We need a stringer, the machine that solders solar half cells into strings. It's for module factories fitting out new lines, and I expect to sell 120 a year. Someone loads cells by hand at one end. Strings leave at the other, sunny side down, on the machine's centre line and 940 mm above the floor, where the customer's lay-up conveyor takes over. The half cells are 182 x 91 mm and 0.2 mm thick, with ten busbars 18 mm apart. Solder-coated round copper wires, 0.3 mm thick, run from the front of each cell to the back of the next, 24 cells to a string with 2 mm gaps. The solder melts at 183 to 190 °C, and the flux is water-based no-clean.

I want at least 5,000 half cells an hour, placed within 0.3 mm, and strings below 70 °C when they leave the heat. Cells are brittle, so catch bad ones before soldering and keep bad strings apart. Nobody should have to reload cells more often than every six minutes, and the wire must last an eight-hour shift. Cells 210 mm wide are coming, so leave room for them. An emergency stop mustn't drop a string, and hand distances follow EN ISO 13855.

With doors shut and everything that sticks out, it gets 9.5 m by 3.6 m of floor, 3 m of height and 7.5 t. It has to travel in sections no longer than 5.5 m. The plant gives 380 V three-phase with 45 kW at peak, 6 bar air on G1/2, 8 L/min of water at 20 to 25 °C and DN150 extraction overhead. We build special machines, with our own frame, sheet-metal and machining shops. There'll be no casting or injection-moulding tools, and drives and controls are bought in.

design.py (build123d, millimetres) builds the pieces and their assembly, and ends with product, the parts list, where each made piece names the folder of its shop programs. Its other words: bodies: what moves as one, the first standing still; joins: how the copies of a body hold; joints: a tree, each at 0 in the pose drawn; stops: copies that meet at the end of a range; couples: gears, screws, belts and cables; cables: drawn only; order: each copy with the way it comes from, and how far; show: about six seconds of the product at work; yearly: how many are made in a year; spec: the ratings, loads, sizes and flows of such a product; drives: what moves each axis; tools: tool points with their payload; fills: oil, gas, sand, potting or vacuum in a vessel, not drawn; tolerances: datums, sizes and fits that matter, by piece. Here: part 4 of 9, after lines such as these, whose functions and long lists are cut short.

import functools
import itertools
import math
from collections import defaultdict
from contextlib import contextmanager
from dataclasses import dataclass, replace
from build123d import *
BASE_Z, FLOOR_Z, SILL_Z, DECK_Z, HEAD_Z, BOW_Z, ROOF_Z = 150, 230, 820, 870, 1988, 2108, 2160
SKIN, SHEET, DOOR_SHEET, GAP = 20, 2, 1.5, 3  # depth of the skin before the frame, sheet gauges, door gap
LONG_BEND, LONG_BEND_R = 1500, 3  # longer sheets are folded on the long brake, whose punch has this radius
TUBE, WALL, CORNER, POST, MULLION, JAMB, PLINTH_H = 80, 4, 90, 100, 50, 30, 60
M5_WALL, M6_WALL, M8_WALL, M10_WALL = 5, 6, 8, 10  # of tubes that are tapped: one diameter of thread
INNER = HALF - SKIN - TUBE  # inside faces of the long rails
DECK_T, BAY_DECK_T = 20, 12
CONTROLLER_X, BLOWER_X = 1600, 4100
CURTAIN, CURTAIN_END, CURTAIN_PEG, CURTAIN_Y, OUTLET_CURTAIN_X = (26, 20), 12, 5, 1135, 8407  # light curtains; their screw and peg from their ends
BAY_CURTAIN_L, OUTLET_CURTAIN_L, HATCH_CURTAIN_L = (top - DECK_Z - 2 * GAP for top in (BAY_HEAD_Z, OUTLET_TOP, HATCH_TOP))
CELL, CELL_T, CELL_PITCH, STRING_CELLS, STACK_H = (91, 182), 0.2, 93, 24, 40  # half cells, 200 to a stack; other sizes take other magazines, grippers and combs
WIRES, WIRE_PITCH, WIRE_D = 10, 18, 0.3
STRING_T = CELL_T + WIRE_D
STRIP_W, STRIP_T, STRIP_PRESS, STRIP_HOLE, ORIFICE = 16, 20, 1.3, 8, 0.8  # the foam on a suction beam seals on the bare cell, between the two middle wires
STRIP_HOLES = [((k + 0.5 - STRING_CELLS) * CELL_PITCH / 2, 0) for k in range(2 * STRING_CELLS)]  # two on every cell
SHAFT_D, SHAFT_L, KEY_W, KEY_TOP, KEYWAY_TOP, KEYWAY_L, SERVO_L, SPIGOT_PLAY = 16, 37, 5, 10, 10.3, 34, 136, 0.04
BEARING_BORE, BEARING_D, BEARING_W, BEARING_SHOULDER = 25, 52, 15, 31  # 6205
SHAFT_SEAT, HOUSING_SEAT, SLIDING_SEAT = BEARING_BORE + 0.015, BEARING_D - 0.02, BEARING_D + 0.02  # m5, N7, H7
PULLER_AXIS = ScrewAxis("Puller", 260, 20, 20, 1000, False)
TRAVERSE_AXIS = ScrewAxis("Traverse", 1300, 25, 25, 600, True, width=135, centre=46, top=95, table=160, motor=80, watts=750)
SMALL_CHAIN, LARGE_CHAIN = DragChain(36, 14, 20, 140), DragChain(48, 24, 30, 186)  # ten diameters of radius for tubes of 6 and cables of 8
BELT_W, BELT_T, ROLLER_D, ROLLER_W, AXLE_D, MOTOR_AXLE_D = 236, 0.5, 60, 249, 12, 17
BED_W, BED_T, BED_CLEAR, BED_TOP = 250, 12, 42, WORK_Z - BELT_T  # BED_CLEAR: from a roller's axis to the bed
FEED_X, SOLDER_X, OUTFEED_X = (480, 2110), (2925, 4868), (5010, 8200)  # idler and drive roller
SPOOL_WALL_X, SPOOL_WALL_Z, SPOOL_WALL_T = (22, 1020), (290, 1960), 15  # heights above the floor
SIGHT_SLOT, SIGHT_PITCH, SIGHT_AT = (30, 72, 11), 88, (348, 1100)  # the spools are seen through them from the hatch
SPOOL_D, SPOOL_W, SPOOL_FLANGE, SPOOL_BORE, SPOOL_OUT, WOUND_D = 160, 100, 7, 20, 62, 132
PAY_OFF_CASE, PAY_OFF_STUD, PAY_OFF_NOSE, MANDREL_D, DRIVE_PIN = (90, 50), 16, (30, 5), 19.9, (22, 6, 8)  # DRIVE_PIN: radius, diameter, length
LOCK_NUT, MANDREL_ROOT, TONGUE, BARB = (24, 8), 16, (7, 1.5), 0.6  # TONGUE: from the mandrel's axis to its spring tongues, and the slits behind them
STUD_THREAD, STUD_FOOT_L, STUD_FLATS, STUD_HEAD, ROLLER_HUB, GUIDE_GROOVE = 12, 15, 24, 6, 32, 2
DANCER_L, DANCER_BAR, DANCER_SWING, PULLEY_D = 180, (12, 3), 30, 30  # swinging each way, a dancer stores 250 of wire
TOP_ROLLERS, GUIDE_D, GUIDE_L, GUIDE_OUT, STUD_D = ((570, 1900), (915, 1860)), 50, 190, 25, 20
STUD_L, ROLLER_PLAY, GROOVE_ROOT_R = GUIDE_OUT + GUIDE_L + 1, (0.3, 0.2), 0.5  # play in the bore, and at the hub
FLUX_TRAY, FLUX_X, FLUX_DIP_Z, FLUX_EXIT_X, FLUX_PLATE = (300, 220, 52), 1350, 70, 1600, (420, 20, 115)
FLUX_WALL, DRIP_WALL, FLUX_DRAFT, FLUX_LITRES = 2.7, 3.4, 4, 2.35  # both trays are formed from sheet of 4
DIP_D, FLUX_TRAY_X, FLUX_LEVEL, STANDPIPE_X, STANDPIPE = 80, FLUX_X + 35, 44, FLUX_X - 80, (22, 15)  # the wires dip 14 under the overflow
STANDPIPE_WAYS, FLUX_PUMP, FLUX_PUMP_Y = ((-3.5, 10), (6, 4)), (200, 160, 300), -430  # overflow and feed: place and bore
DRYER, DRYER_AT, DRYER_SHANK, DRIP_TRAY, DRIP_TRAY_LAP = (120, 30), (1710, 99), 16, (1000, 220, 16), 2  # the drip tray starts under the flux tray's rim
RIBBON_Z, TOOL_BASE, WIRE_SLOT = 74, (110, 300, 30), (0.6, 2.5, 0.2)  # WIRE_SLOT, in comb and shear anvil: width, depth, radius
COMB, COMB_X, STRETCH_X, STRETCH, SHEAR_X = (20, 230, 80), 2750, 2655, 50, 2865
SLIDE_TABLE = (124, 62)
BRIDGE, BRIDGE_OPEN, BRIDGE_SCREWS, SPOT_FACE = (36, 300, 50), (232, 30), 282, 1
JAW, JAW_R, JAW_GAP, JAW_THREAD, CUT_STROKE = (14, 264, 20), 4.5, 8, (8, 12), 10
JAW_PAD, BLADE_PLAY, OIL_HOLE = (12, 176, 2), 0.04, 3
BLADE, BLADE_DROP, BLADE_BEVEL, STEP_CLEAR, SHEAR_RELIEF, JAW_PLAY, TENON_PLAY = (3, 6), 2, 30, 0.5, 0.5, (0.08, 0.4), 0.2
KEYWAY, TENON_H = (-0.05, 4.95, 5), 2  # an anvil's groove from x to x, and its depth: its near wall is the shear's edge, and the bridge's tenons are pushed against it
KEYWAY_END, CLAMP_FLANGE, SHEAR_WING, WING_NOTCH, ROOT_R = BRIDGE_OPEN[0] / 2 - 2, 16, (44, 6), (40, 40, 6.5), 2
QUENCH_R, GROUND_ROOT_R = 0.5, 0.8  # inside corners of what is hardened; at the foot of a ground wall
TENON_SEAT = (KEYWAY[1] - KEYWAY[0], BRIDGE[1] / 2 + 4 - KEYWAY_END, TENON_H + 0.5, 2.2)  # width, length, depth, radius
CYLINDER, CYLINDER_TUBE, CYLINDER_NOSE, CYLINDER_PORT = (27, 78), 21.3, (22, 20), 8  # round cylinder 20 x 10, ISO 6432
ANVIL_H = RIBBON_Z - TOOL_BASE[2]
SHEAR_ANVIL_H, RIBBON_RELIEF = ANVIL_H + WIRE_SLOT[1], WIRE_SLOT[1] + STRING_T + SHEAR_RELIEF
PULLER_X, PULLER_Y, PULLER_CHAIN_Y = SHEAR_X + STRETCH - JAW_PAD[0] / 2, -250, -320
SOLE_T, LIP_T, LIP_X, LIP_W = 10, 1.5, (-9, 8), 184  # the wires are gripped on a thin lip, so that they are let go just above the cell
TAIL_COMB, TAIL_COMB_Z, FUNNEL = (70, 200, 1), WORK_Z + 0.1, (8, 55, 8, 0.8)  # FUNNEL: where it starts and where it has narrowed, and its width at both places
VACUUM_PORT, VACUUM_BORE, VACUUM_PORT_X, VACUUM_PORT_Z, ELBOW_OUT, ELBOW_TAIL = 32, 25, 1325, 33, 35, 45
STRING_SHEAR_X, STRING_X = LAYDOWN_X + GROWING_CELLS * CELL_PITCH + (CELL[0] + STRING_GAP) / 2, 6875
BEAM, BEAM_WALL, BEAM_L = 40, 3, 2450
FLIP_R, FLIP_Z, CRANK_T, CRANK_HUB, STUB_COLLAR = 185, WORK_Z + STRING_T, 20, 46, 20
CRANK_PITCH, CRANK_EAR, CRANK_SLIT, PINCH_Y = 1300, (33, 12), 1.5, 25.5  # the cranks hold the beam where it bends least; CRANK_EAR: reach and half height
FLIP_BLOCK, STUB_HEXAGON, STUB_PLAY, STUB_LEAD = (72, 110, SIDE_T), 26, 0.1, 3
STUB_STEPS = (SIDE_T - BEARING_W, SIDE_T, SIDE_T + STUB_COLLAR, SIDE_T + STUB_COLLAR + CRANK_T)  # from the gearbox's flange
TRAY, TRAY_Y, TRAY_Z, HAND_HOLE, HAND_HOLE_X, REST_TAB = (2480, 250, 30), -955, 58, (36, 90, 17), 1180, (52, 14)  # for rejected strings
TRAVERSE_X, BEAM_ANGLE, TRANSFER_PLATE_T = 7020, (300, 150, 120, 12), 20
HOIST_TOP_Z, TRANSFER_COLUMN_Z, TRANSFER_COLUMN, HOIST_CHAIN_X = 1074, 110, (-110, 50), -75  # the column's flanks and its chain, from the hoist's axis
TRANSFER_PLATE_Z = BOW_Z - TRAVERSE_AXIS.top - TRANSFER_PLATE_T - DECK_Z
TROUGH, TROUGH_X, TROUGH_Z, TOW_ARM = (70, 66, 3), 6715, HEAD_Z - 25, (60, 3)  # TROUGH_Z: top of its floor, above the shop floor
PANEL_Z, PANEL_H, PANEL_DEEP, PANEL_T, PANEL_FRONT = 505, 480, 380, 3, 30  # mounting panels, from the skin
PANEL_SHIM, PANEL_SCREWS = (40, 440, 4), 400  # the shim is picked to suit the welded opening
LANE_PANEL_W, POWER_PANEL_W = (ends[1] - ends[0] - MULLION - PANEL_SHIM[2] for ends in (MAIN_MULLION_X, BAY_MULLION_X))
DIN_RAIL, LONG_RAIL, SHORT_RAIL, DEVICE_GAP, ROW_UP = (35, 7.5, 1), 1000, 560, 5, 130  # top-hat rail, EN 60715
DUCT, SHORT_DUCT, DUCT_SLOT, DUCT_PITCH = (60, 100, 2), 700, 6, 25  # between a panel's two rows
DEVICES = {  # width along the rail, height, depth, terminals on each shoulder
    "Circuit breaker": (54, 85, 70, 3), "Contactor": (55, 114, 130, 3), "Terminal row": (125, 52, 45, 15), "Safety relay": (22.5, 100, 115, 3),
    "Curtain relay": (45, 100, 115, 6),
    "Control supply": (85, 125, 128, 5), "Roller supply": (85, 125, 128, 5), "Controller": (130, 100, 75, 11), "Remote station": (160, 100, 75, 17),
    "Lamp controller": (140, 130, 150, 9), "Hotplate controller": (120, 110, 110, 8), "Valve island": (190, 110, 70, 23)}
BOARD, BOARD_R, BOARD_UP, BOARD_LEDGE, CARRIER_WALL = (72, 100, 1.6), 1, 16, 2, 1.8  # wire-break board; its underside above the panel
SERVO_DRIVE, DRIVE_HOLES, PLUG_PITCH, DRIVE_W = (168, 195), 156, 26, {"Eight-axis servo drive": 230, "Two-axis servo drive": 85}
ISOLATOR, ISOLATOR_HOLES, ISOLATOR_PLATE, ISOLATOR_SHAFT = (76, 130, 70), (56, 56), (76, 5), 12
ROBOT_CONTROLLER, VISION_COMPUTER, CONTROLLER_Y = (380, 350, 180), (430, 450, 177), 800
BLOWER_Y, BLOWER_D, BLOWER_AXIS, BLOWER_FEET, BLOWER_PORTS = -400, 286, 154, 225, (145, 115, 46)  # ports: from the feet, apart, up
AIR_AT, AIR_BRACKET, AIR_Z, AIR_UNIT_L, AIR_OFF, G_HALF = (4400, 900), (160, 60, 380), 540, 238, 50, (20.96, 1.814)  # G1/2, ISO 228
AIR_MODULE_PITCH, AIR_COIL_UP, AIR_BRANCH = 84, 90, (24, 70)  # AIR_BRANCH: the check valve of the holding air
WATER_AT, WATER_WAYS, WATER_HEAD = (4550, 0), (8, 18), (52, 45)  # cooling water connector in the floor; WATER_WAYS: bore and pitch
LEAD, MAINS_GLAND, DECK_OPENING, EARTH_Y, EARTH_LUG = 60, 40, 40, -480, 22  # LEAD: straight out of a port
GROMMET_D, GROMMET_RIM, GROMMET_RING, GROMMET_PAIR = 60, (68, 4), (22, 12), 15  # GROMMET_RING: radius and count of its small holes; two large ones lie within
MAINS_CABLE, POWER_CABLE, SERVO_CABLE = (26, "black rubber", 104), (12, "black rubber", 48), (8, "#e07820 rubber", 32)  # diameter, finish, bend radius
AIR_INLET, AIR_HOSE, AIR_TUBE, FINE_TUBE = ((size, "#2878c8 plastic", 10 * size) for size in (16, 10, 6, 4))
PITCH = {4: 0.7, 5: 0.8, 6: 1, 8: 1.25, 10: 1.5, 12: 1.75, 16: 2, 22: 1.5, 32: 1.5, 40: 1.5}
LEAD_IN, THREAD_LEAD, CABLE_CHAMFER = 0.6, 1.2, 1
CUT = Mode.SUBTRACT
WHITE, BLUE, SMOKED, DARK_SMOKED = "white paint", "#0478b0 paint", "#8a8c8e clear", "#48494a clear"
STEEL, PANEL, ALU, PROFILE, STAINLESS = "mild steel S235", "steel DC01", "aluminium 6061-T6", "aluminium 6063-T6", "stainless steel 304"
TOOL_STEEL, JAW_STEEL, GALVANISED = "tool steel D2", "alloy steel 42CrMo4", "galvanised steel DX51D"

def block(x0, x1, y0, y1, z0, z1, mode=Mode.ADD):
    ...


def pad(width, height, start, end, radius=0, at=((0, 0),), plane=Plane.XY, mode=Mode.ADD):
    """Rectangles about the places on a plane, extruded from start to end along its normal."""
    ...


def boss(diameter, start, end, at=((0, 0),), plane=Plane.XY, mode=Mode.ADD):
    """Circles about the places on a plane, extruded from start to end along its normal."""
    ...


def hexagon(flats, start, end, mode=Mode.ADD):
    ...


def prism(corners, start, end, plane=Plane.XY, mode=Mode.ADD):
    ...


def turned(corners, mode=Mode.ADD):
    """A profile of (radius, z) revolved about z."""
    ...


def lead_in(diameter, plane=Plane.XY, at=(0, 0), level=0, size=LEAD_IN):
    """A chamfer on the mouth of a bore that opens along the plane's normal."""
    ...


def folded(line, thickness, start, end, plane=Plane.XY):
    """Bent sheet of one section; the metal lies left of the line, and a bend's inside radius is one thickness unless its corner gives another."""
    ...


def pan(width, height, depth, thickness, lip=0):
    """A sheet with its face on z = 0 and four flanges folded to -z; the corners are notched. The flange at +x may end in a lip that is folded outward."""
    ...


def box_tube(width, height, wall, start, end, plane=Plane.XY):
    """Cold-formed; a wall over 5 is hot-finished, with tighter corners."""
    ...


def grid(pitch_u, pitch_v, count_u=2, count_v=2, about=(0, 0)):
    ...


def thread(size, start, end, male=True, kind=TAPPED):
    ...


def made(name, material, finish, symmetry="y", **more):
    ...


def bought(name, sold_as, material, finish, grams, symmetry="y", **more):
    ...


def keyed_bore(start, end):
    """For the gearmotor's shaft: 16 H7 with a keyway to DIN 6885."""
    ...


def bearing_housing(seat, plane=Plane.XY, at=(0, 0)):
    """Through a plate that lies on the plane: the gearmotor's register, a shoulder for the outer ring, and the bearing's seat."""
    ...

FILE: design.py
# ---- Pieces: ribbon feed ----
@made("Spool wall", ALU, "black paint", "z")
def make_spool_wall():
    with BuildPart() as part:
        block(*SPOOL_WALL_X, *SPOOL_WALL_Z, -SPOOL_WALL_T / 2, SPOOL_WALL_T / 2)
        pad(*SIGHT_SLOT[:2], -SPOOL_WALL_T, SPOOL_WALL_T, SIGHT_SLOT[2], grid(0, SIGHT_PITCH, 1, 2, SIGHT_AT), mode=CUT)
    return part.part


def thread_relief(size, shoulder, way):
    """Undercut beside a shoulder, to DIN 76 B."""
    width, core = 2 * PITCH[size], size - 1.5 * PITCH[size]
    turned([(core / 2, shoulder), (size, shoulder), (size, shoulder + way * width), (core / 2, shoulder + way * width)], CUT)


STUD_FOOT = thread(STUD_THREAD, (0, 0, 0), (0, 0, -STUD_FOOT_L))


@bought("Ribbon spool", "spool 160 x 100, bore 20, with drive hole, with 4 kg of tinned copper wire 0.3", "copper", "#b8bcc2 plastic", 4400)
def make_ribbon_spool():
    rim, wound, near, far = SPOOL_D / 2, WOUND_D / 2, SPOOL_FLANGE, SPOOL_W - SPOOL_FLANGE
    with BuildPart() as part:
        turned([(SPOOL_BORE / 2, 0), (rim, 0), (rim, near), (wound, near), (wound, far), (rim, far), (rim, SPOOL_W), (SPOOL_BORE / 2, SPOOL_W)])
        boss(DRIVE_PIN[1] + 0.2, 0, DRIVE_PIN[2] + 2, [(DRIVE_PIN[0], 0)], mode=CUT)
    return part.part


PAY_OFF = ("wire pay-off, stud M16 with lock nut: geared brushless motor 48 V 8 W 0.8 N m 60 rpm with its driver, mandrel on ball bearings, "
           "sprung dancer arm of 1 to 2 N that rules its speed, ceramic pulley, wire-break output 24 V")
PULLEY_OUT = SPOOL_OUT + SPOOL_W / 2


@bought("Pay-off case", PAY_OFF, "aluminium and steel", "aluminium", 750, threads=[thread(PAY_OFF_STUD, (0, 0, 0), (0, 0, -SPOOL_WALL_T))])
def make_pay_off_case():
    """It is turned back until the dancer lies level, and locked there by the nut."""
    (diameter, face), (nose, proud), pin = PAY_OFF_CASE, PAY_OFF_NOSE, 6
    radius = diameter / 2 - pin
    angle = DANCER_SWING + math.degrees(math.asin((DANCER_BAR[0] + pin) / (2 * radius)))
    with BuildPart() as part:
        boss(PAY_OFF_STUD, -SPOOL_WALL_T, face)
        hexagon(LOCK_NUT[0], 0, LOCK_NUT[1])
        boss(diameter, LOCK_NUT[1] + PITCH[PAY_OFF_STUD], face)
        boss(nose, face, face + proud)
        boss(pin, face, face + proud, PolarLocations(radius, 2, -angle, 2 * angle, endpoint=True).local_locations)  # stops of the dancer arm
        boss(MANDREL_D + 0.1, MANDREL_ROOT, face + proud, mode=CUT)
    return part.part


@bought("Pay-off mandrel", PAY_OFF, "stainless steel", "stainless steel", 420)
def make_pay_off_mandrel():
    """A pin drives the spool, and the stiff middle carries it. Two thin tongues spring out behind it; their barbs slope both ways, so that a pull takes it off."""
    (radius, pin, length), end, root = DRIVE_PIN, SPOOL_OUT + SPOOL_W, MANDREL_D / 2
    with BuildPart() as part:
        boss(MANDREL_D, MANDREL_ROOT, end + 8)
        barb = [(root - 1, end - 1), (root + BARB, end + BARB), (root - 1, end + 8)]
        prism(barb + [(-x, z) for x, z in barb[::-1]], -1, 1, Plane.XZ)
        pad(TONGUE[1], MANDREL_D, SPOOL_OUT + SPOOL_W / 4, end + 8, at=grid(2 * TONGUE[0] - TONGUE[1], 0, 2, 1), mode=CUT)
        boss(2 * (radius + pin), PAY_OFF_CASE[1] + PAY_OFF_NOSE[1] + 0.2, SPOOL_OUT)
        boss(pin, SPOOL_OUT, SPOOL_OUT + length, [(radius, 0)])
    return part.part


@bought("Dancer arm", PAY_OFF, "aluminium", "aluminium", 55)
def make_dancer_arm():
    tip, (width, thickness), start = [(DANCER_L, 0)], DANCER_BAR, PAY_OFF_CASE[1] + 0.1
    with BuildPart() as part:
        pad(DANCER_L + width, width, start, start + thickness, width / 2 - 0.5, [(DANCER_L / 2, 0)])
        boss(PAY_OFF_NOSE[0] + width, start, PAY_OFF_CASE[1] + PAY_OFF_NOSE[1])
        boss(PAY_OFF_NOSE[0] + 0.1, 0, SPOOL_OUT, mode=CUT)
        boss(6, start + thickness, PULLEY_OUT, tip)
        boss(PULLEY_D, PULLEY_OUT - 3, PULLEY_OUT + 3, tip)
        for flange in (PULLEY_OUT - 5, PULLEY_OUT + 3):
            boss(PULLEY_D + 6, flange, flange + 2, tip)
    return part.part


GUIDE_GROOVES = [z for _, z in grid(0, WIRE_PITCH, 1, WIRES, (0, GUIDE_L / 2))]


def grooved_roller(root):
    rim, flare = root / 2 + GUIDE_GROOVE, (GUIDE_GROOVE + GROOVE_ROOT_R) * math.tan(math.radians(30))
    grooves = [corner for z in GUIDE_GROOVES for corner in ((rim, z - flare), (root / 2 - GROOVE_ROOT_R, z, GROOVE_ROOT_R), (rim, z + flare))]
    turned([(0, 0), (rim, 0), *grooves, (rim, GUIDE_L), (0, GUIDE_L)])
    boss(ROLLER_HUB, ROLLER_PLAY[1] - GUIDE_OUT, 0)  # spacing hub
    boss(STUD_D + ROLLER_PLAY[0], -GUIDE_OUT, GUIDE_L, mode=CUT)


@made("Guide roller", "UHMW-PE", "white plastic")
def make_guide_roller():
    with BuildPart() as part:
        grooved_roller(GUIDE_D)
    return part.part


@made("Dip roller", "UHMW-PE", "white plastic")
def make_dip_roller():
    with BuildPart() as part:
        grooved_roller(DIP_D)
    return part.part


@made("Roller stud", "stainless steel 303", "stainless steel", threads=[STUD_FOOT])
def make_roller_stud():
    with BuildPart() as part:
        boss(STUD_THREAD, -STUD_FOOT_L, 0)
        chamfer(part.edges().group_by(Axis.Z)[0], THREAD_LEAD)
        thread_relief(STUD_THREAD, 0, -1)
        boss(STUD_D, 0, STUD_L)
        hexagon(STUD_FLATS, STUD_L, STUD_L + STUD_HEAD)
    return part.part


def flux_basin(size, inset):
    """A tray's outer form, or the room that lies inset within it."""
    length, width, depth = size
    with BuildPart(mode=Mode.PRIVATE) as basin:
        with BuildSketch(Plane.XY.offset(depth)):
            RectangleRounded(length - 2 * inset, width - 2 * inset, 30 - inset)
        extrude(amount=inset - depth, taper=FLUX_DRAFT)
        fillet(basin.edges().group_by(Axis.Z)[0], 10 - inset)
    return basin.part


@made("Flux tray", "PP", "#d8d6cc plastic")
def make_flux_tray():
    outside, inside = flux_basin(FLUX_TRAY, 0), flux_basin(FLUX_TRAY, FLUX_WALL)
    with BuildPart() as part:
        add(outside)
        add(inside, mode=CUT)
    return part.part


@made("Drip tray", "PP", "#d8d6cc plastic")
def make_drip_tray():
    """It lies under the wires from the flux tray to the stretch slide, and slides out toward the doors."""
    outside, inside = flux_basin(DRIP_TRAY, 0), flux_basin(DRIP_TRAY, DRIP_WALL)
    with BuildPart() as part:
        add(outside)
        add(inside, mode=CUT)
    return part.part


@bought("Wire dryer", "warm-air wire dryer 190 wide, five slot jets, 200 L/min, 230 V 400 W with earth core, thermostat 100 C and thermal fuse, shank M16 with lock nut",
        "stainless steel", "stainless steel", 900, "x", threads=[thread(DRYER_SHANK, (0, 0, 0), (0, 0, -FLUX_PLATE[1]))])
def make_wire_dryer():
    """Its first jet blows the surplus flux off the wires, and the others dry the film."""
    (length, height), end = DRYER, GUIDE_OUT + GUIDE_L
    with BuildPart() as part:
        boss(DRYER_SHANK, -FLUX_PLATE[1], GUIDE_OUT)
        hexagon(LOCK_NUT[0], 0, LOCK_NUT[1])
        pad(length, height, GUIDE_OUT, end, 4)
        pad(length - 3, height - 3, GUIDE_OUT + 4, end - 2, 2.5, mode=CUT)
        pad(1, 4, GUIDE_OUT + 6, end - 6, at=grid(length / 5, 0, 5, 1, (0, -height / 2)), mode=CUT)
        boss(AIR_TUBE[0], -FLUX_PLATE[1], GUIDE_OUT + 4, mode=CUT)
    return part.part

@bought("Flux standpipe", "tank fitting M22 x 1.5 with overflow pipe and feed bore, sealing ring, push-in sockets 10 and 4", "PVDF", "#d8d6cc plastic", 25,
        threads=[thread(STANDPIPE[0], (0, 0, 0), (0, 0, -STANDPIPE[1]))])
def make_flux_standpipe():
    """It holds the tray on the deck and sets the level; z = 0 on the deck."""
    (size, length), (overflow, bore) = STANDPIPE, STANDPIPE_WAYS[0]
    with BuildPart() as part:
        boss(size, -length, FLUX_WALL)
        hexagon(30, FLUX_WALL, FLUX_WALL + 8)
        boss(bore + 4, 0, FLUX_LEVEL, [(overflow, 0)])
        for x, diameter in STANDPIPE_WAYS:
            boss(diameter, -length, FLUX_LEVEL, [(x, 0)], mode=CUT)
    return part.part


@bought("Flux pump unit", "flux tank 8 L with circulating pump, filter and level switch, 24 V 12 W", "PP", "#d8d6cc plastic", 2100)
def make_flux_pump_unit():
    length, width, height = FLUX_PUMP
    with BuildPart() as part:
        pad(length, width, 0, height - 30, 20)
        pad(length - 8, width - 8, 4, height - 34, 16, mode=CUT)
        pad(60, 100, height - 30, height, 8)  # pump head
        boss(50, height - 30, height - 10, [(40 - length / 2, 0)])  # filler cap
    return part.part


@made("Flux roller plate", ALU, "aluminium")
def make_flux_roller_plate():
    with BuildPart() as part:
        pad(*FLUX_PLATE[:2], 0, FLUX_PLATE[2])
    return part.part


def wire_slot(y):
    """Corners of the slot that leads one wire, with the vee that it is laid in through."""
    (width, depth, radius), flare = WIRE_SLOT, COMB[2] - RIBBON_Z - WIRE_SLOT[1] + 1
    half = [(width / 2, RIBBON_Z, radius), (width / 2, RIBBON_Z + depth), (width / 2 + flare, RIBBON_Z + depth + flare)]
    return [(y + u, *rest) for u, *rest in half] + [(y - u, *rest) for u, *rest in half[::-1]]


WIRE_Y = [y for _, y in grid(0, WIRE_PITCH, 1, WIRES)]
WIRE_SLOTS = [wire_slot(y) for y in WIRE_Y]


@made("Guide comb", "stainless steel 303", "stainless steel")
def make_guide_comb():
    with BuildPart() as part:
        pad(*COMB[:2], 0, COMB[2])
        for slot in WIRE_SLOTS:
            prism(slot, -COMB[0], COMB[0], Plane.YZ, CUT)
    return part.part


@made("Tooling base", ALU, "aluminium")
def make_tooling_base():
    with BuildPart() as part:
        pad(*TOOL_BASE[:2], 0, TOOL_BASE[2], 6)
    return part.part


AIR_TABLE = "guided air cylinder with ball slide table, twin bore 16 x 50, with stroke stops and reed switches"


@bought("Stretch slide body", AIR_TABLE, "aluminium", "aluminium", 520)
def make_stretch_slide_body():
    with BuildPart() as part:
        pad(*SLIDE_TABLE, 0, 18, 2)
        pad(SLIDE_TABLE[0] / 2, SLIDE_TABLE[1] + 36, 0, 8, 2)  # feet
        pad(SLIDE_TABLE[0], 15, 18, 22)
    return part.part


@bought("Stretch slide table", AIR_TABLE, "stainless steel", "ground steel", 380)
def make_stretch_slide_table():
    with BuildPart() as part:
        pad(*SLIDE_TABLE, 18.1, TOOL_BASE[2], 2)
        pad(SLIDE_TABLE[0], 15.1, 18, 22.1, mode=CUT)
    return part.part


OIL_HOLES = grid(0, (BRIDGE_OPEN[0] + JAW[1]) / 2, 1, 2)


def tool_bridge(play):
    pad(*BRIDGE[:2], 0, BRIDGE[2])
    block(KEYWAY[0], KEYWAY[1] - TENON_PLAY, -BRIDGE[1] / 2, BRIDGE[1] / 2, -TENON_H, 0)
    pad(BRIDGE[0], BRIDGE_OPEN[0], -TENON_H, BRIDGE_OPEN[1], mode=CUT)
    pad(JAW[0] + play, JAW[1] + JAW_PLAY[1], -TENON_H, BRIDGE_OPEN[1], JAW_R, mode=CUT)  # guide grooves for the jaw's ends
    boss(OIL_HOLE, BRIDGE_OPEN[1], BRIDGE[2], OIL_HOLES, mode=CUT)
    boss(CYLINDER_NOSE[0], BRIDGE_OPEN[1], BRIDGE[2], mode=CUT)  # M22 x 1.5


@made("Tool bridge", ALU, "aluminium")
def make_tool_bridge():
    """Hard anodised."""
    with BuildPart() as part:
        tool_bridge(JAW_PLAY[0])
    return part.part


@made("Shear bridge", JAW_STEEL, "blackened steel")
def make_shear_bridge():
    """Nitrided, so that its grooves keep the blade's clearance."""
    with BuildPart() as part:
        tool_bridge(BLADE_PLAY)
    return part.part


TOOL_CYLINDER = "air cylinder 20 x 10, ISO 6432, nose M22 x 1.5, short rod M8, locking coat on both threads, with reed switches"
ROD_OUT = BRIDGE[2] - JAW_GAP - JAW[2]


@bought("Tool cylinder body", TOOL_CYLINDER, "aluminium", "aluminium", 150, threads=[thread(CYLINDER_NOSE[0], (0, 0, 0), (0, 0, -CYLINDER_NOSE[1]))])
def make_tool_cylinder_body():
    diameter, length = CYLINDER
    with BuildPart() as part:
        boss(CYLINDER_NOSE[0], -CYLINDER_NOSE[1], 0)
        boss(CYLINDER_TUBE, 0, length)
        for start in (0, length - 2 * CYLINDER_PORT):  # end caps with their ports
            boss(diameter, start, start + 2 * CYLINDER_PORT)
            boss(6, -diameter / 2, 6 - diameter / 2, [(0, start + CYLINDER_PORT)], Plane.YZ, CUT)
        boss(8.1, -CYLINDER_NOSE[1], length - 24, mode=CUT)
    return part.part


@bought("Tool cylinder rod", TOOL_CYLINDER, "stainless steel", "stainless steel", 33, threads=[thread(8, (0, 0, -ROD_OUT), (0, 0, -ROD_OUT - 8))])
def make_tool_cylinder_rod():
    with BuildPart() as part:
        boss(8, -ROD_OUT - 8, CYLINDER[1] - 24)
    return part.part


def jaw(low=0):
    """z = 0 on the working face."""
    pad(*JAW[:2], low, JAW[2], JAW_R)
    boss(JAW_THREAD[0], JAW[2] - JAW_THREAD[1], JAW[2], mode=CUT)  # M8 for the piston rod


@made("Clamp jaw", JAW_STEEL, "blackened steel")
def make_clamp_jaw():
    with BuildPart() as part:
        jaw()
    return part.part


@made("Step die jaw", TOOL_STEEL, "ground steel")
def make_step_die_jaw():
    with BuildPart() as part:
        jaw(-STRING_T)
        block(-JAW[0], STEP_CLEAR, -JAW[1], JAW[1], -STRING_T, 0, CUT)  # leaves the nose that forms the Z-step
    return part.part


@made("Gripper jaw", JAW_STEEL, "blackened steel")
def make_gripper_jaw():
    with BuildPart() as part:
        jaw()
        pad(JAW[0], JAW_PAD[1], LIP_T - SOLE_T, 0)  # reaches down to the sole's lip
    return part.part


@made("Jaw pad", "rubber PU", "#e8834a rubber")
def make_jaw_pad():
    """90 Shore A: each wire sinks in by a tenth, so that thick and thin ones are gripped alike."""
    with BuildPart() as part:
        pad(*JAW_PAD[:2], -JAW_PAD[2], 0)
    return part.part


@made("Shear blade", TOOL_STEEL, "ground steel")
def make_shear_blade():
    low = -BLADE_DROP
    with BuildPart() as part:
        jaw(low)
        prism([(0, low), (0, BLADE[1], GROUND_ROOT_R), (-JAW[0], BLADE[1]), (-JAW[0], low)], -JAW[1], JAW[1], Plane.XZ, CUT)
        prism([(0, low), (JAW[0], low), (JAW[0], BLADE[1]), (*BLADE, QUENCH_R), (BLADE[0], low + BLADE[0] * math.tan(math.radians(BLADE_BEVEL)))], -JAW[1], JAW[1], Plane.XZ, CUT)
    return part.part


TENON_SEATS = grid(0, 2 * KEYWAY_END + TENON_SEAT[1], 1, 2, (sum(KEYWAY[:2]) / 2, 0))


def shear_slot(top, relief):
    edge, back, depth = KEYWAY
    prism([(edge, top), (edge, top - depth, GROUND_ROOT_R), (back, top - depth, QUENCH_R), (back, top)], -BRIDGE[1], BRIDGE[1], Plane.XZ, CUT)
    block(back, SHEAR_WING[0], -BRIDGE[1], BRIDGE[1], top - relief, top, CUT)  # what is fed across the slot meets no edge


def tenon_seats(top):
    width, length, depth, radius = TENON_SEAT
    with BuildPart(mode=Mode.PRIVATE) as seats:
        pad(width, length, top - depth, top, radius, TENON_SEATS)
        fillet(seats.edges().group_by(Axis.Z)[0], QUENCH_R)
    add(seats.part, mode=CUT)


def tee(stem, flange, thickness, top):
    """Corners of a T that stands on z = 0, with rounded roots."""
    half = [(stem / 2, 0), (stem / 2, top - thickness, ROOT_R), (flange / 2, top - thickness), (flange / 2, top)]
    return half + [(-u, *rest) for u, *rest in half[::-1]]


@made("Clamp anvil", JAW_STEEL, "ground steel")
def make_clamp_anvil():
    with BuildPart() as part:
        prism(tee(SLIDE_TABLE[1], BRIDGE[1], CLAMP_FLANGE, ANVIL_H), -BRIDGE[0] / 2, BRIDGE[0] / 2, Plane.YZ)
        tenon_seats(ANVIL_H)
    return part.part


@made("Step die anvil", TOOL_STEEL, "ground steel")
def make_step_die_anvil():
    with BuildPart() as part:
        pad(*BRIDGE[:2], 0, ANVIL_H)
        block(KEYWAY[0], BRIDGE[0], -BRIDGE[1], BRIDGE[1], ANVIL_H - STRING_T, ANVIL_H, CUT)  # forms the Z-step
        tenon_seats(ANVIL_H)
    return part.part


@made("Shear anvil", TOOL_STEEL, "ground steel")
def make_shear_anvil():
    with BuildPart() as part:
        pad(*BRIDGE[:2], 0, SHEAR_ANVIL_H)
        shear_slot(SHEAR_ANVIL_H, RIBBON_RELIEF)
        for slot in WIRE_SLOTS:  # they lead the wires right up to the edge
            prism(slot, -BRIDGE[0], 0, Plane.YZ.shift_origin((0, 0, -TOOL_BASE[2])), CUT)
    return part.part


WING_NOTCHES = grid(BRIDGE[0] + 2 * ROOT_R + WING_NOTCH[0], ROLLER_W + WING_NOTCH[1])


@made("String shear anvil", TOOL_STEEL, "ground steel")
def make_string_shear_anvil():
    reach, thickness = SHEAR_WING
    with BuildPart() as part:
        prism(tee(BRIDGE[0], 2 * reach, thickness, BED_TOP), -BRIDGE[1] / 2, BRIDGE[1] / 2, Plane.XZ)  # the wings bridge the two belts
        pad(*WING_NOTCH[:2], 0, BED_TOP, WING_NOTCH[2], WING_NOTCHES, mode=CUT)  # clear of the conveyors' sides
        shear_slot(BED_TOP, SHEAR_RELIEF)
    return part.part


@made("Gripper sole", JAW_STEEL, "ground steel", None)
def make_gripper_sole():
    edge, half = PULLER_AXIS.width / 2, BRIDGE[0] / 2
    right = [(half, BRIDGE[1] / 2 + 10, 4), (half, -BRIDGE[1] / 2 - 15, 20), (45, PULLER_Y + edge, 20), (45, PULLER_Y - edge, 10), (half, PULLER_CHAIN_Y - SMALL_CHAIN.width / 2, 4)]
    with BuildPart() as part:
        prism(right + [(-u, *rest) for u, *rest in right[::-1]], 0, SOLE_T)  # its tail tows the drag chain
        for edge, floor in zip(LIP_X, (0, LIP_T)):
            pad(BRIDGE[0], LIP_W, floor, SOLE_T, JAW_R, [(edge - half, 0)], mode=CUT)
        tenon_seats(SOLE_T)
    return part.part


@made("Gripper sole mirrored", JAW_STEEL, "ground steel", "x")
def make_gripper_sole_mirrored():
    return mirror(make_gripper_sole(), about=Plane.YZ)


@made("Tail comb", STAINLESS, "stainless steel")
def make_tail_comb():
    """It reaches from the shear over the belt, under the gripper's path. The cut tails drop into its funnels, and leave them on their busbars' lines."""
    (length, width, thickness), (start, narrow, mouth, throat) = TAIL_COMB, FUNNEL
    half = [(start, mouth / 2, 2), (narrow, throat / 2), (length, throat / 2)]
    with BuildPart() as part:
        folded([(thickness, 0), (thickness, TAIL_COMB_Z), (length, TAIL_COMB_Z)], thickness, -width / 2, width / 2, Plane.XZ)
        for y in WIRE_Y:
            prism([(x, y + hand * v, *radius) for hand in (-1, 1) for x, v, *radius in half[::-hand]], TAIL_COMB_Z, TAIL_COMB_Z + thickness, mode=CUT)
    return part.part


# ---- Pieces: unloading ----
@made("Flip bearing block", ALU, "aluminium", "x")
def make_flip_bearing_block():
    width, height, thickness = FLIP_BLOCK
    with BuildPart() as part:
        prism([(-width / 2, -FLIP_Z), (width / 2, -FLIP_Z), (width / 2, height - FLIP_Z, 8), (-width / 2, height - FLIP_Z, 8)], 0, thickness)
        bearing_housing(HOUSING_SEAT)
    return part.part


@made("Flip stub shaft", "steel C45", "blackened steel")
def make_flip_stub_shaft():
    (start, shoulder, collar, end), seat, rim = STUB_STEPS, SHAFT_SEAT / 2, BEARING_SHOULDER / 2
    with BuildPart() as part:
        boss(BEARING_SHOULDER, start, collar)
        hexagon(STUB_HEXAGON - STUB_PLAY, collar, end)  # drives the crank
        turned([(0, start), (seat - LEAD_IN, start), (seat, start + LEAD_IN), (seat, shoulder), (rim, shoulder), (rim, end - STUB_LEAD), (rim - STUB_LEAD, end), (0, end)],
               Mode.INTERSECT)
        keyed_bore(0, end)
        lead_in(SHAFT_D, Plane.YX, level=-start)
    return part.part


def crank_arm():
    top, foot, end, (reach, half) = -STRIP_T, -STRIP_T - BEAM, FLIP_R - BEAM / 2, CRANK_EAR
    prism([(0, 0), (20, 0), (70, top), (end, top), (end, foot), (40, foot, 20), (0, top)], -CRANK_T / 2, CRANK_T / 2, Plane.YZ)
    boss(CRANK_HUB, -CRANK_T / 2, CRANK_T / 2, plane=Plane.YZ)
    block(-CRANK_T / 2, CRANK_T / 2, -reach, 0, -half, half)


def crank_socket():
    """Corners of the crank's hexagon, and of the slit that runs from it out through the ear."""
    corner, flat, slit = STUB_HEXAGON / math.sqrt(3), STUB_HEXAGON / 2, CRANK_SLIT / 2
    half = [(corner / 2, flat), (-corner / 2, flat), (slit / math.sqrt(3) - corner, slit), (-CRANK_EAR[0] - 1, slit)]
    return [(corner, 0), *half, *[(u, -v) for u, v in half[::-1]]]


@made("Flip crank", ALU, "aluminium", "x")
def make_flip_crank():
    """A screw across its slit draws it tight on the stub shaft's hexagon."""
    with BuildPart() as part:
        crank_arm()
        prism(crank_socket(), -CRANK_T, CRANK_T, Plane.YZ, CUT)
    return part.part


def suction_beam():
    """A tube that is its strip's vacuum manifold; z = 0 on the face that the strip is glued to."""
    pad(BEAM, BEAM, -BEAM_L / 2, BEAM_L / 2, 2, [(0, -BEAM / 2)], Plane.YZ)
    pad(BEAM - 2 * BEAM_WALL, BEAM - 2 * BEAM_WALL, -BEAM_L / 2, BEAM_L / 2, 0, [(0, -BEAM / 2)], Plane.YZ, CUT)
    boss(ORIFICE, -BEAM / 2, 0, STRIP_HOLES, mode=CUT)  # a broken cell lets little air in


@made("Suction strip", "foam", "black rubber")
def make_suction_strip():
    """Closed-cell EPDM sponge that leaves no marks: ASTM D1056 2A1, 14 to 25 kPa at 25 %."""
    with BuildPart() as part:
        pad(STRING_CELLS * CELL_PITCH, STRIP_W, 0, STRIP_T)
        boss(STRIP_HOLE, 0, STRIP_T, STRIP_HOLES, mode=CUT)
    return part.part


@made("Flip beam", PROFILE, "aluminium", None)
def make_flip_beam():
    with BuildPart() as part:
        suction_beam()
    return part.part


@made("Flip beam mirrored", PROFILE, "aluminium", "x")
def make_flip_beam_mirrored():
    return mirror(make_flip_beam(), about=Plane.YZ)


@made("Transfer beam", PROFILE, "aluminium")
def make_transfer_beam():
    with BuildPart() as part:
        suction_beam()
    return part.part


@made("Beam cap", "aluminium 5052-H32", "aluminium")
def make_beam_cap():
    with BuildPart() as part:
        pad(BEAM, BEAM, 0, BEAM_WALL, 2)
    return part.part


@made("Beam angle", PROFILE, "aluminium")
def make_beam_angle():
    length, reach, height, thickness = BEAM_ANGLE
    with BuildPart() as part:
        prism([(0, 0), (0, height), (-thickness, height), (-thickness, thickness), (-reach, thickness), (-reach, 0)], -length / 2, length / 2, Plane.YZ)
    return part.part


@made("Transfer plate", ALU, "aluminium")
def make_transfer_plate():
    with BuildPart() as part:
        block(TRANSFER_COLUMN[0] - 10, TRAVERSE_X - STRING_X + TRAVERSE_AXIS.width / 2, 0, TRAVERSE_AXIS.table, 0, TRANSFER_PLATE_T)
    return part.part


@made("Transfer column", PROFILE, "aluminium")
def make_transfer_column():
    with BuildPart() as part:
        box_tube(TRANSFER_COLUMN[1] - TRANSFER_COLUMN[0], TUBE, 5, TRANSFER_COLUMN_Z - TRANSFER_PLATE_Z, 0)
    return part.part


@made("Towing arm", "aluminium 5052-H32", "aluminium")
def make_towing_arm():
    """It stands on the transfer plate and reaches over the traverse's drag chain."""
    width, thickness = TOW_ARM
    top, reach = TROUGH_Z + LARGE_CHAIN.height - BOW_Z + TRAVERSE_AXIS.top, STRING_X + TRANSFER_COLUMN[0] - TROUGH_X + LARGE_CHAIN.width / 2
    with BuildPart() as part:
        folded([(-reach, top), (0, top), (0, 0), (30, 0)], thickness, -width / 2, width / 2, Plane.XZ)
    return part.part


@made("Chain trough", STEEL, WHITE)
def make_chain_trough():
    width, height, wall = TROUGH
    with BuildPart() as part:
        block(-width / 2, width / 2, -INNER, INNER, -wall, height - wall)
        block(wall - width / 2, width / 2 - wall, -INNER, INNER, 0, height, CUT)
    return part.part


@made("String tray", "aluminium 5052-H32", WHITE)
def make_string_tray():
    """It lies with its rim upward."""
    with BuildPart() as part:
        pan(*TRAY, SHEET)
        pad(*HAND_HOLE[:2], -SHEET, 0, HAND_HOLE[2], grid(2 * HAND_HOLE_X, 0, 2, 1), mode=CUT)
    return part.part


@made("Tray rest", STEEL, WHITE)
def make_tray_rest():
    """z = 0 on its top; a tab at each end stands in the tray's hand hole."""
    half, end, (tab, height) = TRAY[1] / 2 - 2 * SHEET, HAND_HOLE_X - HAND_HOLE[0] / 2 + 3 * SHEET, REST_TAB
    length = 2 * (end - HAND_HOLE[0])
    with BuildPart() as part:
        folded([(half, -TRAY_Z), (half, 0, LONG_BEND_R), (-half, 0, LONG_BEND_R), (-half, -TRAY_Z)], SHEET, -length / 2, length / 2, Plane.YZ)
        folded([(-end, height), (-end, -SHEET), (end, -SHEET), (end, height)], SHEET, -tab / 2, tab / 2, Plane.XZ)
    return part.part


# ---- Pieces: electrics and air; what is mounted on a panel has its back on z = 0 ----
def mounting_panel(width):
    half, wing = width / 2 - PANEL_T, PANEL_DEEP - PANEL_FRONT
    folded([(half, wing), (half, 0), (-half, 0), (-half, wing)], PANEL_T, -PANEL_H / 2, PANEL_H / 2, Plane.XZ)
    pad(PANEL_H / 3, PANEL_DEEP / 2, -width, width, 20, [(0, wing / 2)], Plane.YZ, CUT)  # hand and air holes in the wings


@made("Lane panel", GALVANISED, "zinc steel", "x")
def make_lane_panel():
    with BuildPart() as part:
        mounting_panel(LANE_PANEL_W)
    return part.part


@made("Power panel", GALVANISED, "zinc steel", "x")
def make_power_panel():
    with BuildPart() as part:
        mounting_panel(POWER_PANEL_W)
    return part.part


@made("Panel shim", "aluminium 5052-H32", "aluminium")
def make_panel_shim():
    width, length, thickness = PANEL_SHIM
    with BuildPart() as part:
        pad(length, width, 0, thickness, 4)
    return part.part


def din_rail(length):
    width, height, gauge = DIN_RAIL
    half = [(13.5, 0), (13.5, height - gauge), (width / 2, height - gauge), (width / 2, height), (13.5 - gauge, height), (13.5 - gauge, gauge)]
    prism(half + [(-u, v) for u, v in half[::-1]], -length / 2, length / 2, Plane.YZ)


@bought("Long top-hat rail", f"top-hat rail 35 x 7.5, EN 60715, {LONG_RAIL} long", "steel", "zinc steel", 350)
def make_long_top_hat_rail():
    with BuildPart() as part:
        din_rail(LONG_RAIL)
    return part.part


@bought("Short top-hat rail", f"top-hat rail 35 x 7.5, EN 60715, {SHORT_RAIL} long", "steel", "zinc steel", 205)
def make_short_top_hat_rail():
    with BuildPart() as part:
        din_rail(SHORT_RAIL)
    return part.part


def wiring_duct(length):
    width, depth, wall = DUCT
    pad(length, width, 0, depth)
    pad(length, width - 2 * wall, wall, depth - wall, mode=CUT)
    pad(DUCT_SLOT, width, 15, depth - 8, at=grid(DUCT_PITCH, 0, length // DUCT_PITCH, 1), mode=CUT)


@bought("Long wiring duct", f"slotted wiring duct 60 x 100 with cover, self-adhesive, {LONG_RAIL} long", "PVC", "#8d9094 plastic", 760)
def make_long_wiring_duct():
    with BuildPart() as part:
        wiring_duct(LONG_RAIL)
    return part.part


@bought("Short wiring duct", f"slotted wiring duct 60 x 100 with cover, self-adhesive, {SHORT_DUCT} long", "PVC", "#8d9094 plastic", 530)
def make_short_wiring_duct():
    with BuildPart() as part:
        wiring_duct(SHORT_DUCT)
    return part.part


def rail_claws(width):
    rail, face, gauge = DIN_RAIL
    for hand in (-1, 1):
        edge = hand * rail / 2
        claw = [(edge, face), (edge, face - gauge), (edge - hand * 0.6, face - gauge), (edge, 3), (edge + hand * 1.5, 3), (edge + hand * 1.5, face)]
        prism(claw, 2 - width / 2, width / 2 - 2, Plane.YZ)


def rail_device(name):
    """A case that snaps over the rail's flanges, with a row of terminals on each shoulder."""
    (width, height, depth, poles), face = DEVICES[name], DIN_RAIL[1]
    pad(width, height, face, face + 0.7 * depth, 2)
    pad(width, 0.55 * height, face, face + depth, 2)
    rail_claws(width)
    for hand in (-1, 1):
        pad(width / poles / 2, 6, hand * height / 2, hand * (height / 2 - 6), at=grid(width / (poles + 1), 0, poles, 1, (0, face + depth / 2)), plane=Plane.XZ, mode=CUT)


@bought("Board carrier", "snap-in carrier for a circuit board 72 x 100 on top-hat rail", "PA6 V0", "#2f7d4a plastic", 35)
def make_board_carrier():
    width, height, top = BOARD[0] + 0.4, BOARD[1] + 0.4, BOARD_UP + BOARD[2]
    with BuildPart() as part:
        pad(width + 2 * CARRIER_WALL, height + 2 * CARRIER_WALL, DIN_RAIL[1], top, 2)
        pad(width, height, BOARD_UP, top, mode=CUT)
        pad(BOARD[0] - 2 * BOARD_LEDGE, BOARD[1] - 2 * BOARD_LEDGE, DIN_RAIL[1] + 2, top, mode=CUT)
        rail_claws(width)
        for hand in (-1, 1):  # catches over the board's edges
            catch = [(0, top), (-0.7, top), (0.6, top + 2.5), (CARRIER_WALL, top + 2.5), (CARRIER_WALL, top)]
            prism([(hand * (width / 2 + u), v) for u, v in catch], -10, 10, Plane.XZ)
    return part.part


@made("Wire-break board", "FR4", "green plastic")
def make_wire_break_board():
    """Shows which of a lane's ten wires runs, and passes its dancer's switch on to the remote station, without its bounce."""
    with BuildPart() as part:
        pad(*BOARD[:2], 0, BOARD[2], BOARD_R)
    return part.part


@bought("Circuit breaker", "miniature circuit breaker, 3 poles, 400 V, 6 to 40 A by branch", "PA6 V0", "#d9d9d4 plastic", 340)
def make_circuit_breaker():
    with BuildPart() as part:
        rail_device("Circuit breaker")
    return part.part


@bought("Contactor", "safety contactor with mirror contacts, 3 poles, 400 V 80 A AC-1, coil 24 V", "PA6-GF30 V0", "#4a4c50 plastic", 860)
def make_contactor():
    with BuildPart() as part:
        rail_device("Contactor")
    return part.part


@bought("Terminal row", "row of 15 rail terminals with earth terminals and end stops", "PA6 V0", "#9a9c9e plastic", 260)
def make_terminal_row():
    with BuildPart() as part:
        rail_device("Terminal row")
    return part.part


@bought("Safety relay", "two-channel safety relay with monitored reset, 24 V 3 W", "PA6 V0", "#f0c818 plastic", 210)
def make_safety_relay():
    with BuildPart() as part:
        rail_device("Safety relay")
    return part.part


@bought("Curtain relay", "safety relay for two zones of light curtains, each with monitored reset and four safe outputs, 24 V 4 W", "PA6 V0", "#f0c818 plastic", 300)
def make_curtain_relay():
    with BuildPart() as part:
        rail_device("Curtain relay")
    return part.part


@bought("Control supply", "switching power supply for top-hat rail, output 24 V 20 A", "aluminium", "aluminium", 1500)
def make_control_supply():
    with BuildPart() as part:
        rail_device("Control supply")
    return part.part


@bought("Roller supply", "switching power supply for top-hat rail, output 48 V 10 A", "aluminium", "aluminium", 1500)
def make_roller_supply():
    with BuildPart() as part:
        rail_device("Roller supply")
    return part.part


@bought("Controller", "motion PLC for 16 axes with EtherCAT and Ethernet, 24 V 12 W", "PC-ABS V0", "#30343a plastic", 590)
def make_controller():
    with BuildPart() as part:
        rail_device("Controller")
    return part.part


@bought("Remote station", "EtherCAT station, 48 inputs, 16 outputs, three motor roller drivers with safe torque off, 24 V 8 W", "PC-ABS V0", "#30343a plastic", 620)
def make_remote_station():
    with BuildPart() as part:
        rail_device("Remote station")
    return part.part


@bought("Lamp controller", "solid-state power controller with fuses, heat sink and a safety contactor for an outside cut-out loop, 4 channels of 16 A", "aluminium", "#30343a paint", 2200)
def make_lamp_controller():
    with BuildPart() as part:
        rail_device("Lamp controller")
    return part.part


@bought("Hotplate controller", "temperature controller with solid-state relays and safety cut-out, 8 zones of 5 A", "aluminium", "#30343a paint", 1100)
def make_hotplate_controller():
    with BuildPart() as part:
        rail_device("Hotplate controller")
    return part.part


@bought("Valve island", "valve island with two pressure zones, EtherCAT, 24 V 12 W: eight 5/2 solenoid valves; "
        "two bistable 5/2 valves with piloted check valves, and three vacuum ejectors that draw without current", "aluminium", "#b4b6b8 paint", 1700)
def make_valve_island():
    with BuildPart() as part:
        rail_device("Valve island")
    return part.part


def servo_drive(name):
    width, (height, depth) = DRIVE_W[name], SERVO_DRIVE
    pad(width, height, 0, 4, 2)
    pad(width, height - 26, 4, depth, 3)
    pad(4, height, 8, 60, at=grid(9, 0, width // 9 - 1, 1), mode=CUT)  # heat sink
    pad(18, 28, depth, depth + 8, 2, grid(PLUG_PITCH, 44, width // PLUG_PITCH, 3))  # plugs


@bought("Eight-axis servo drive", "servo drive for eight motors of 400 W, 230 V, safe stop and safe torque off for each axis", "aluminium and PC", "#30343a paint", 5200, "x")
def make_eight_axis_servo_drive():
    with BuildPart() as part:
        servo_drive("Eight-axis servo drive")
    return part.part


@bought("Two-axis servo drive", "servo drive for two motors of 750 W, 230 V, safe stop and safe torque off", "aluminium and PC", "#30343a paint", 2300, "x")
def make_two_axis_servo_drive():
    with BuildPart() as part:
        servo_drive("Two-axis servo drive")
    return part.part


@bought("Main isolator", "isolating circuit breaker for front mounting, 3 poles, 400 V 80 A, with neutral and earth terminals and covers", "BMC", "dark grey plastic", 700)
def make_main_isolator():
    with BuildPart() as part:
        pad(*ISOLATOR[:2], -ISOLATOR[2], 0, 2)
        boss(ISOLATOR_SHAFT + 0.2, -SKIN, 0, mode=CUT)
    return part.part


@bought("Isolator handle", "rotary handle for the isolator, takes three padlocks, IP65", "PA6-GF30", "#c0281e plastic", 80)
def make_isolator_handle():
    side, thickness = ISOLATOR_PLATE
    with BuildPart() as part:
        pad(side, side, 0, thickness, 5)
        boss(58, thickness, thickness + 10)
        pad(14, 58, thickness + 10, thickness + 28, 4)
        boss(8, -side, side, grid(16, 0, 3, 1, (0, thickness + 19)), Plane.YZ, CUT)  # for the padlocks
        boss(ISOLATOR_SHAFT, -SKIN, 0)
    return part.part


@bought("Mains gland", "brass gland M40 x 1.5 for the supply cable of 26", "brass", "chrome", 150, threads=[thread(MAINS_GLAND, (0, 0, 0), (0, 0, -9))])
def make_mains_gland():
    with BuildPart() as part:
        boss(MAINS_GLAND, -9, 36)
        hexagon(44, 0, 6)
        hexagon(44, 16, 32)
        boss(26, -9, 36, mode=CUT)
    return part.part


@bought("Hose bush", "snap-in grommet for a hole of 40 in sheet of 2", "PA6", "black plastic", 5)
def make_hose_bush():
    hole = DECK_OPENING / 2
    with BuildPart() as part:
        turned([(hole - 4, 2, 1.5), (hole + 3, 2, 1), (hole + 3, 0), (hole - 0.1, 0), (hole - 0.1, -SHEET - 0.1), (hole + 0.4, -SHEET - 0.1), (hole - 1, -8), (hole - 4, -8, 1)])
    return part.part


@bought("Water connector", "twin snap-in bulkhead coupling for tube 10, self-sealing, with flow switch 24 V, for a hole of 40 in sheet of 2", "PA6", "black plastic", 110)
def make_water_connector():
    hole, (bore, pitch), (head, height) = DECK_OPENING / 2, WATER_WAYS, WATER_HEAD
    with BuildPart() as part:
        turned([(0, height), (head / 2, height, 3), (head / 2, 0), (hole - 0.1, 0), (hole - 0.1, -SHEET - 0.1), (hole + 0.4, -SHEET - 0.1), (hole - 1, -8), (hole - 2, -8),
                (hole - 2, 10), (hole - 4, 10), (hole - 4, -20), (0, -20)])
        boss(bore, -20, height, grid(0, pitch, 1, 2), mode=CUT)
    return part.part


GROMMET_HOLES = {SERVO_CABLE[0]: [tuple(place.position)[:2] for place in PolarLocations(*GROMMET_RING, 180 / GROMMET_RING[1])], POWER_CABLE[0]: grid(0, GROMMET_PAIR, 1, 2)}


@bought("Deck grommet", "split push-in cable grommet for a hole of 60, with lips that grip twelve lines of 4 to 8 and two of 12", "TPE", "black rubber", 55)
def make_deck_grommet():
    plug, rim, proud = GROMMET_D / 2, GROMMET_RIM[0] / 2, GROMMET_RIM[1]
    with BuildPart() as part:
        turned([(0, proud), (rim, proud, 2), (rim, 0), (plug, 0), (plug, 2 - DECK_T), (plug - 1, -DECK_T), (0, -DECK_T)])
        for diameter, spots in GROMMET_HOLES.items():
            boss(diameter, -DECK_T, proud, spots, mode=CUT)
    return part.part


@bought("Gland nut", "lock nut M40 x 1.5", "brass", "chrome", 24, threads=[thread(MAINS_GLAND, (0, 0, 0), (0, 0, -5), male=False)])
def make_gland_nut():
    with BuildPart() as part:
        hexagon(46, -5, 0)
        boss(MAINS_GLAND, -5, 0, mode=CUT)
    return part.part


@bought("Earth bolt", "earthing bolt M6 with contact washer, nut and two cable lugs", "brass", "brass", 24, threads=[thread(6, (0, 0, 0), (0, 0, -8))])
def make_earth_bolt():
    with BuildPart() as part:
        boss(6, -8, 22)
        hexagon(10, 0, 8)
        pad(2 * EARTH_LUG, 9, 8, 14)
        boss(13, 8, 14)
        hexagon(10, 14, 19)
    return part.part


def computer_case(length, width, height):
    pad(length, width, 10, height, 4)
    boss(30, 0, 10, grid(length - 60, width - 60))  # rubber feet
    pad(length / 3, 5, width / 2 - 2, width / 2, at=grid(0, 12, 1, 9, (-length / 4, height / 2)), plane=Plane.XZ, mode=CUT)  # air inlet


@bought("Robot controller", "controller for a four-axis robot, 230 V 1100 W", "steel", "#d9d9d4 paint", 7500, "x")
def make_robot_controller():
    with BuildPart() as part:
        computer_case(*ROBOT_CONTROLLER)
    return part.part


@bought("Vision computer", "industrial computer with four camera ports and light outputs, 230 V 300 W", "steel", "black paint", 12000, "x")
def make_vision_computer():
    with BuildPart() as part:
        computer_case(*VISION_COMPUTER)
    return part.part


@bought("Vacuum blower", "ring blower with filter, relief valve, thermal motor protector and hose ports, 400 V 850 W, 145 m3/h, 160 mbar", "aluminium and steel", "grey paint", 15000)
def make_vacuum_blower():
    axis, ports = [(0, BLOWER_AXIS)], grid(BLOWER_PORTS[1], 0, 2, 1, (0, BLOWER_PORTS[2]))
    with BuildPart() as part:
        boss(BLOWER_D, -105, -20, axis, Plane.YZ)
        fillet(part.edges().filter_by(GeomType.CIRCLE), 30)
        boss(156, -20, 189, axis, Plane.YZ)  # motor
        pad(90, 90, BLOWER_AXIS, BLOWER_D, 8, [(80, 0)])  # terminal box
        boss(84, -30, BLOWER_PORTS[0], ports, Plane.YZ)  # silencers
        pad(120, BLOWER_FEET + 30, 0, 6, 6, [(40, 0)])
        boss(44, 40, BLOWER_PORTS[0], ports, Plane.YZ, CUT)
    return part.part


TEE_OUT = SOLDER_X[0] + BED_CLEAR + VACUUM_PORT_X - BLOWER_X - BLOWER_PORTS[0]  # in line with the beds' elbows


@bought("Blower tee", "push-in tee 44 with two hose tails, bore 25", "PVC", "#77797c plastic", 90)
def make_blower_tee():
    with BuildPart() as part:
        boss(44, -25, TEE_OUT + 20)
        boss(52, 0, 6)
        boss(VACUUM_BORE + 4, -ELBOW_TAIL, ELBOW_TAIL, [(0, TEE_OUT)], Plane.YZ)
        boss(38, -25, TEE_OUT + 17, mode=CUT)
        boss(VACUUM_BORE, -ELBOW_TAIL, ELBOW_TAIL, [(0, TEE_OUT)], Plane.YZ, CUT)
    return part.part


@made("Air unit bracket", STEEL, WHITE, "x")
def make_air_unit_bracket():
    width, foot, height = AIR_BRACKET
    with BuildPart() as part:
        folded([(0, height), (0, 0), (foot, 0)], M6_WALL, -width / 2, width / 2, Plane.YZ)
    return part.part


AIR_PORTS = [{"male": False, "d": G_HALF[0], "pitch": G_HALF[1], "from": [end * AIR_UNIT_L / 2, 0, AIR_OFF], "to": [end * (AIR_UNIT_L / 2 - 14), 0, AIR_OFF]} for end in (-1, 1)]


@bought("Air service unit", "lockable shut-off valve, filter-regulator with gauge, branch with check valve, and monitored soft-start dump valve with 24 V solenoid, G1/2, 3000 L/min",
        "aluminium and PC", "#b4b6b8 paint", 2300, "x", threads=AIR_PORTS)
def make_air_service_unit():
    shut_off, regulator, dump = bodies = grid(AIR_MODULE_PITCH, 0, 3, 1, (0, AIR_OFF))
    with BuildPart() as part:
        pad(14, 104, 0, 6, at=grid(AIR_MODULE_PITCH, 0, 2, 1))
        pad(14, 50, 0, AIR_OFF + 25, at=grid(AIR_MODULE_PITCH, 0, 2, 1))
        pad(70, 70, -28, 28, 6, bodies, Plane.XZ)
        boss(50, -100, -28, [shut_off, regulator], Plane.XZ)  # knobs
        boss(60, 28, 147, [regulator], Plane.XZ)  # bowl
        boss(48, AIR_OFF, 108)  # gauge
        pad(32, 44, -AIR_COIL_UP, -28, 4, [dump], Plane.XZ)  # solenoid
        boss(26, 28, 96, [dump], Plane.XZ)  # silencer
        boss(AIR_BRANCH[0], -AIR_BRANCH[1], 0, [(AIR_MODULE_PITCH / 2, AIR_OFF)], Plane.XZ)  # holding air leaves ahead of the dump valve
        boss(G_HALF[0], -AIR_UNIT_L / 2, AIR_UNIT_L / 2, [(0, AIR_OFF)], Plane.YZ, CUT)
    return part.part

def light_curtain(length):
    """Sender and receiver have one housing; it stands along x, on a peg at its foot and a screw at its head."""
    width, depth = CURTAIN
    pad(width, depth, -length / 2, length / 2, 2, [(0, depth / 2)], Plane.YZ)
    pad(length - 4 * CURTAIN_END, width / 2, depth - 0.5, depth, mode=CUT)  # window
    boss(CURTAIN_PEG - 0.1, -M5_WALL, 0, [(CURTAIN_END - length / 2, 0)])


@bought("Bay light curtain", f"safety light curtain, type 4, resolution 14, {BAY_CURTAIN_L} long, 12 ms, cascadable, 2 OSSD, 24 V 4 W; sender or receiver", "aluminium", "#dcdcdc paint", 620)
def make_bay_light_curtain():
    with BuildPart() as part:
        light_curtain(BAY_CURTAIN_L)
    return part.part


@bought("Outlet light curtain", f"safety light curtain, type 4, resolution 14, {OUTLET_CURTAIN_L} long, one beam blanked, cascadable, 2 OSSD, 24 V 3 W; sender or receiver",
        "aluminium", "#dcdcdc paint", 370)
def make_outlet_light_curtain():
    with BuildPart() as part:
        light_curtain(OUTLET_CURTAIN_L)
    return part.part


@bought("Hatch light curtain", f"safety light curtain, type 4, resolution 14, {HATCH_CURTAIN_L} long, 12 ms, 2 OSSD, 24 V 3 W; sender or receiver", "aluminium", "#dcdcdc paint", 350)
def make_hatch_light_curtain():
    with BuildPart() as part:
        light_curtain(HATCH_CURTAIN_L)
    return part.part


# ---- Layout tools ----
def plain(vector):
    return tuple(round(v, 4) + 0.0 for v in vector)
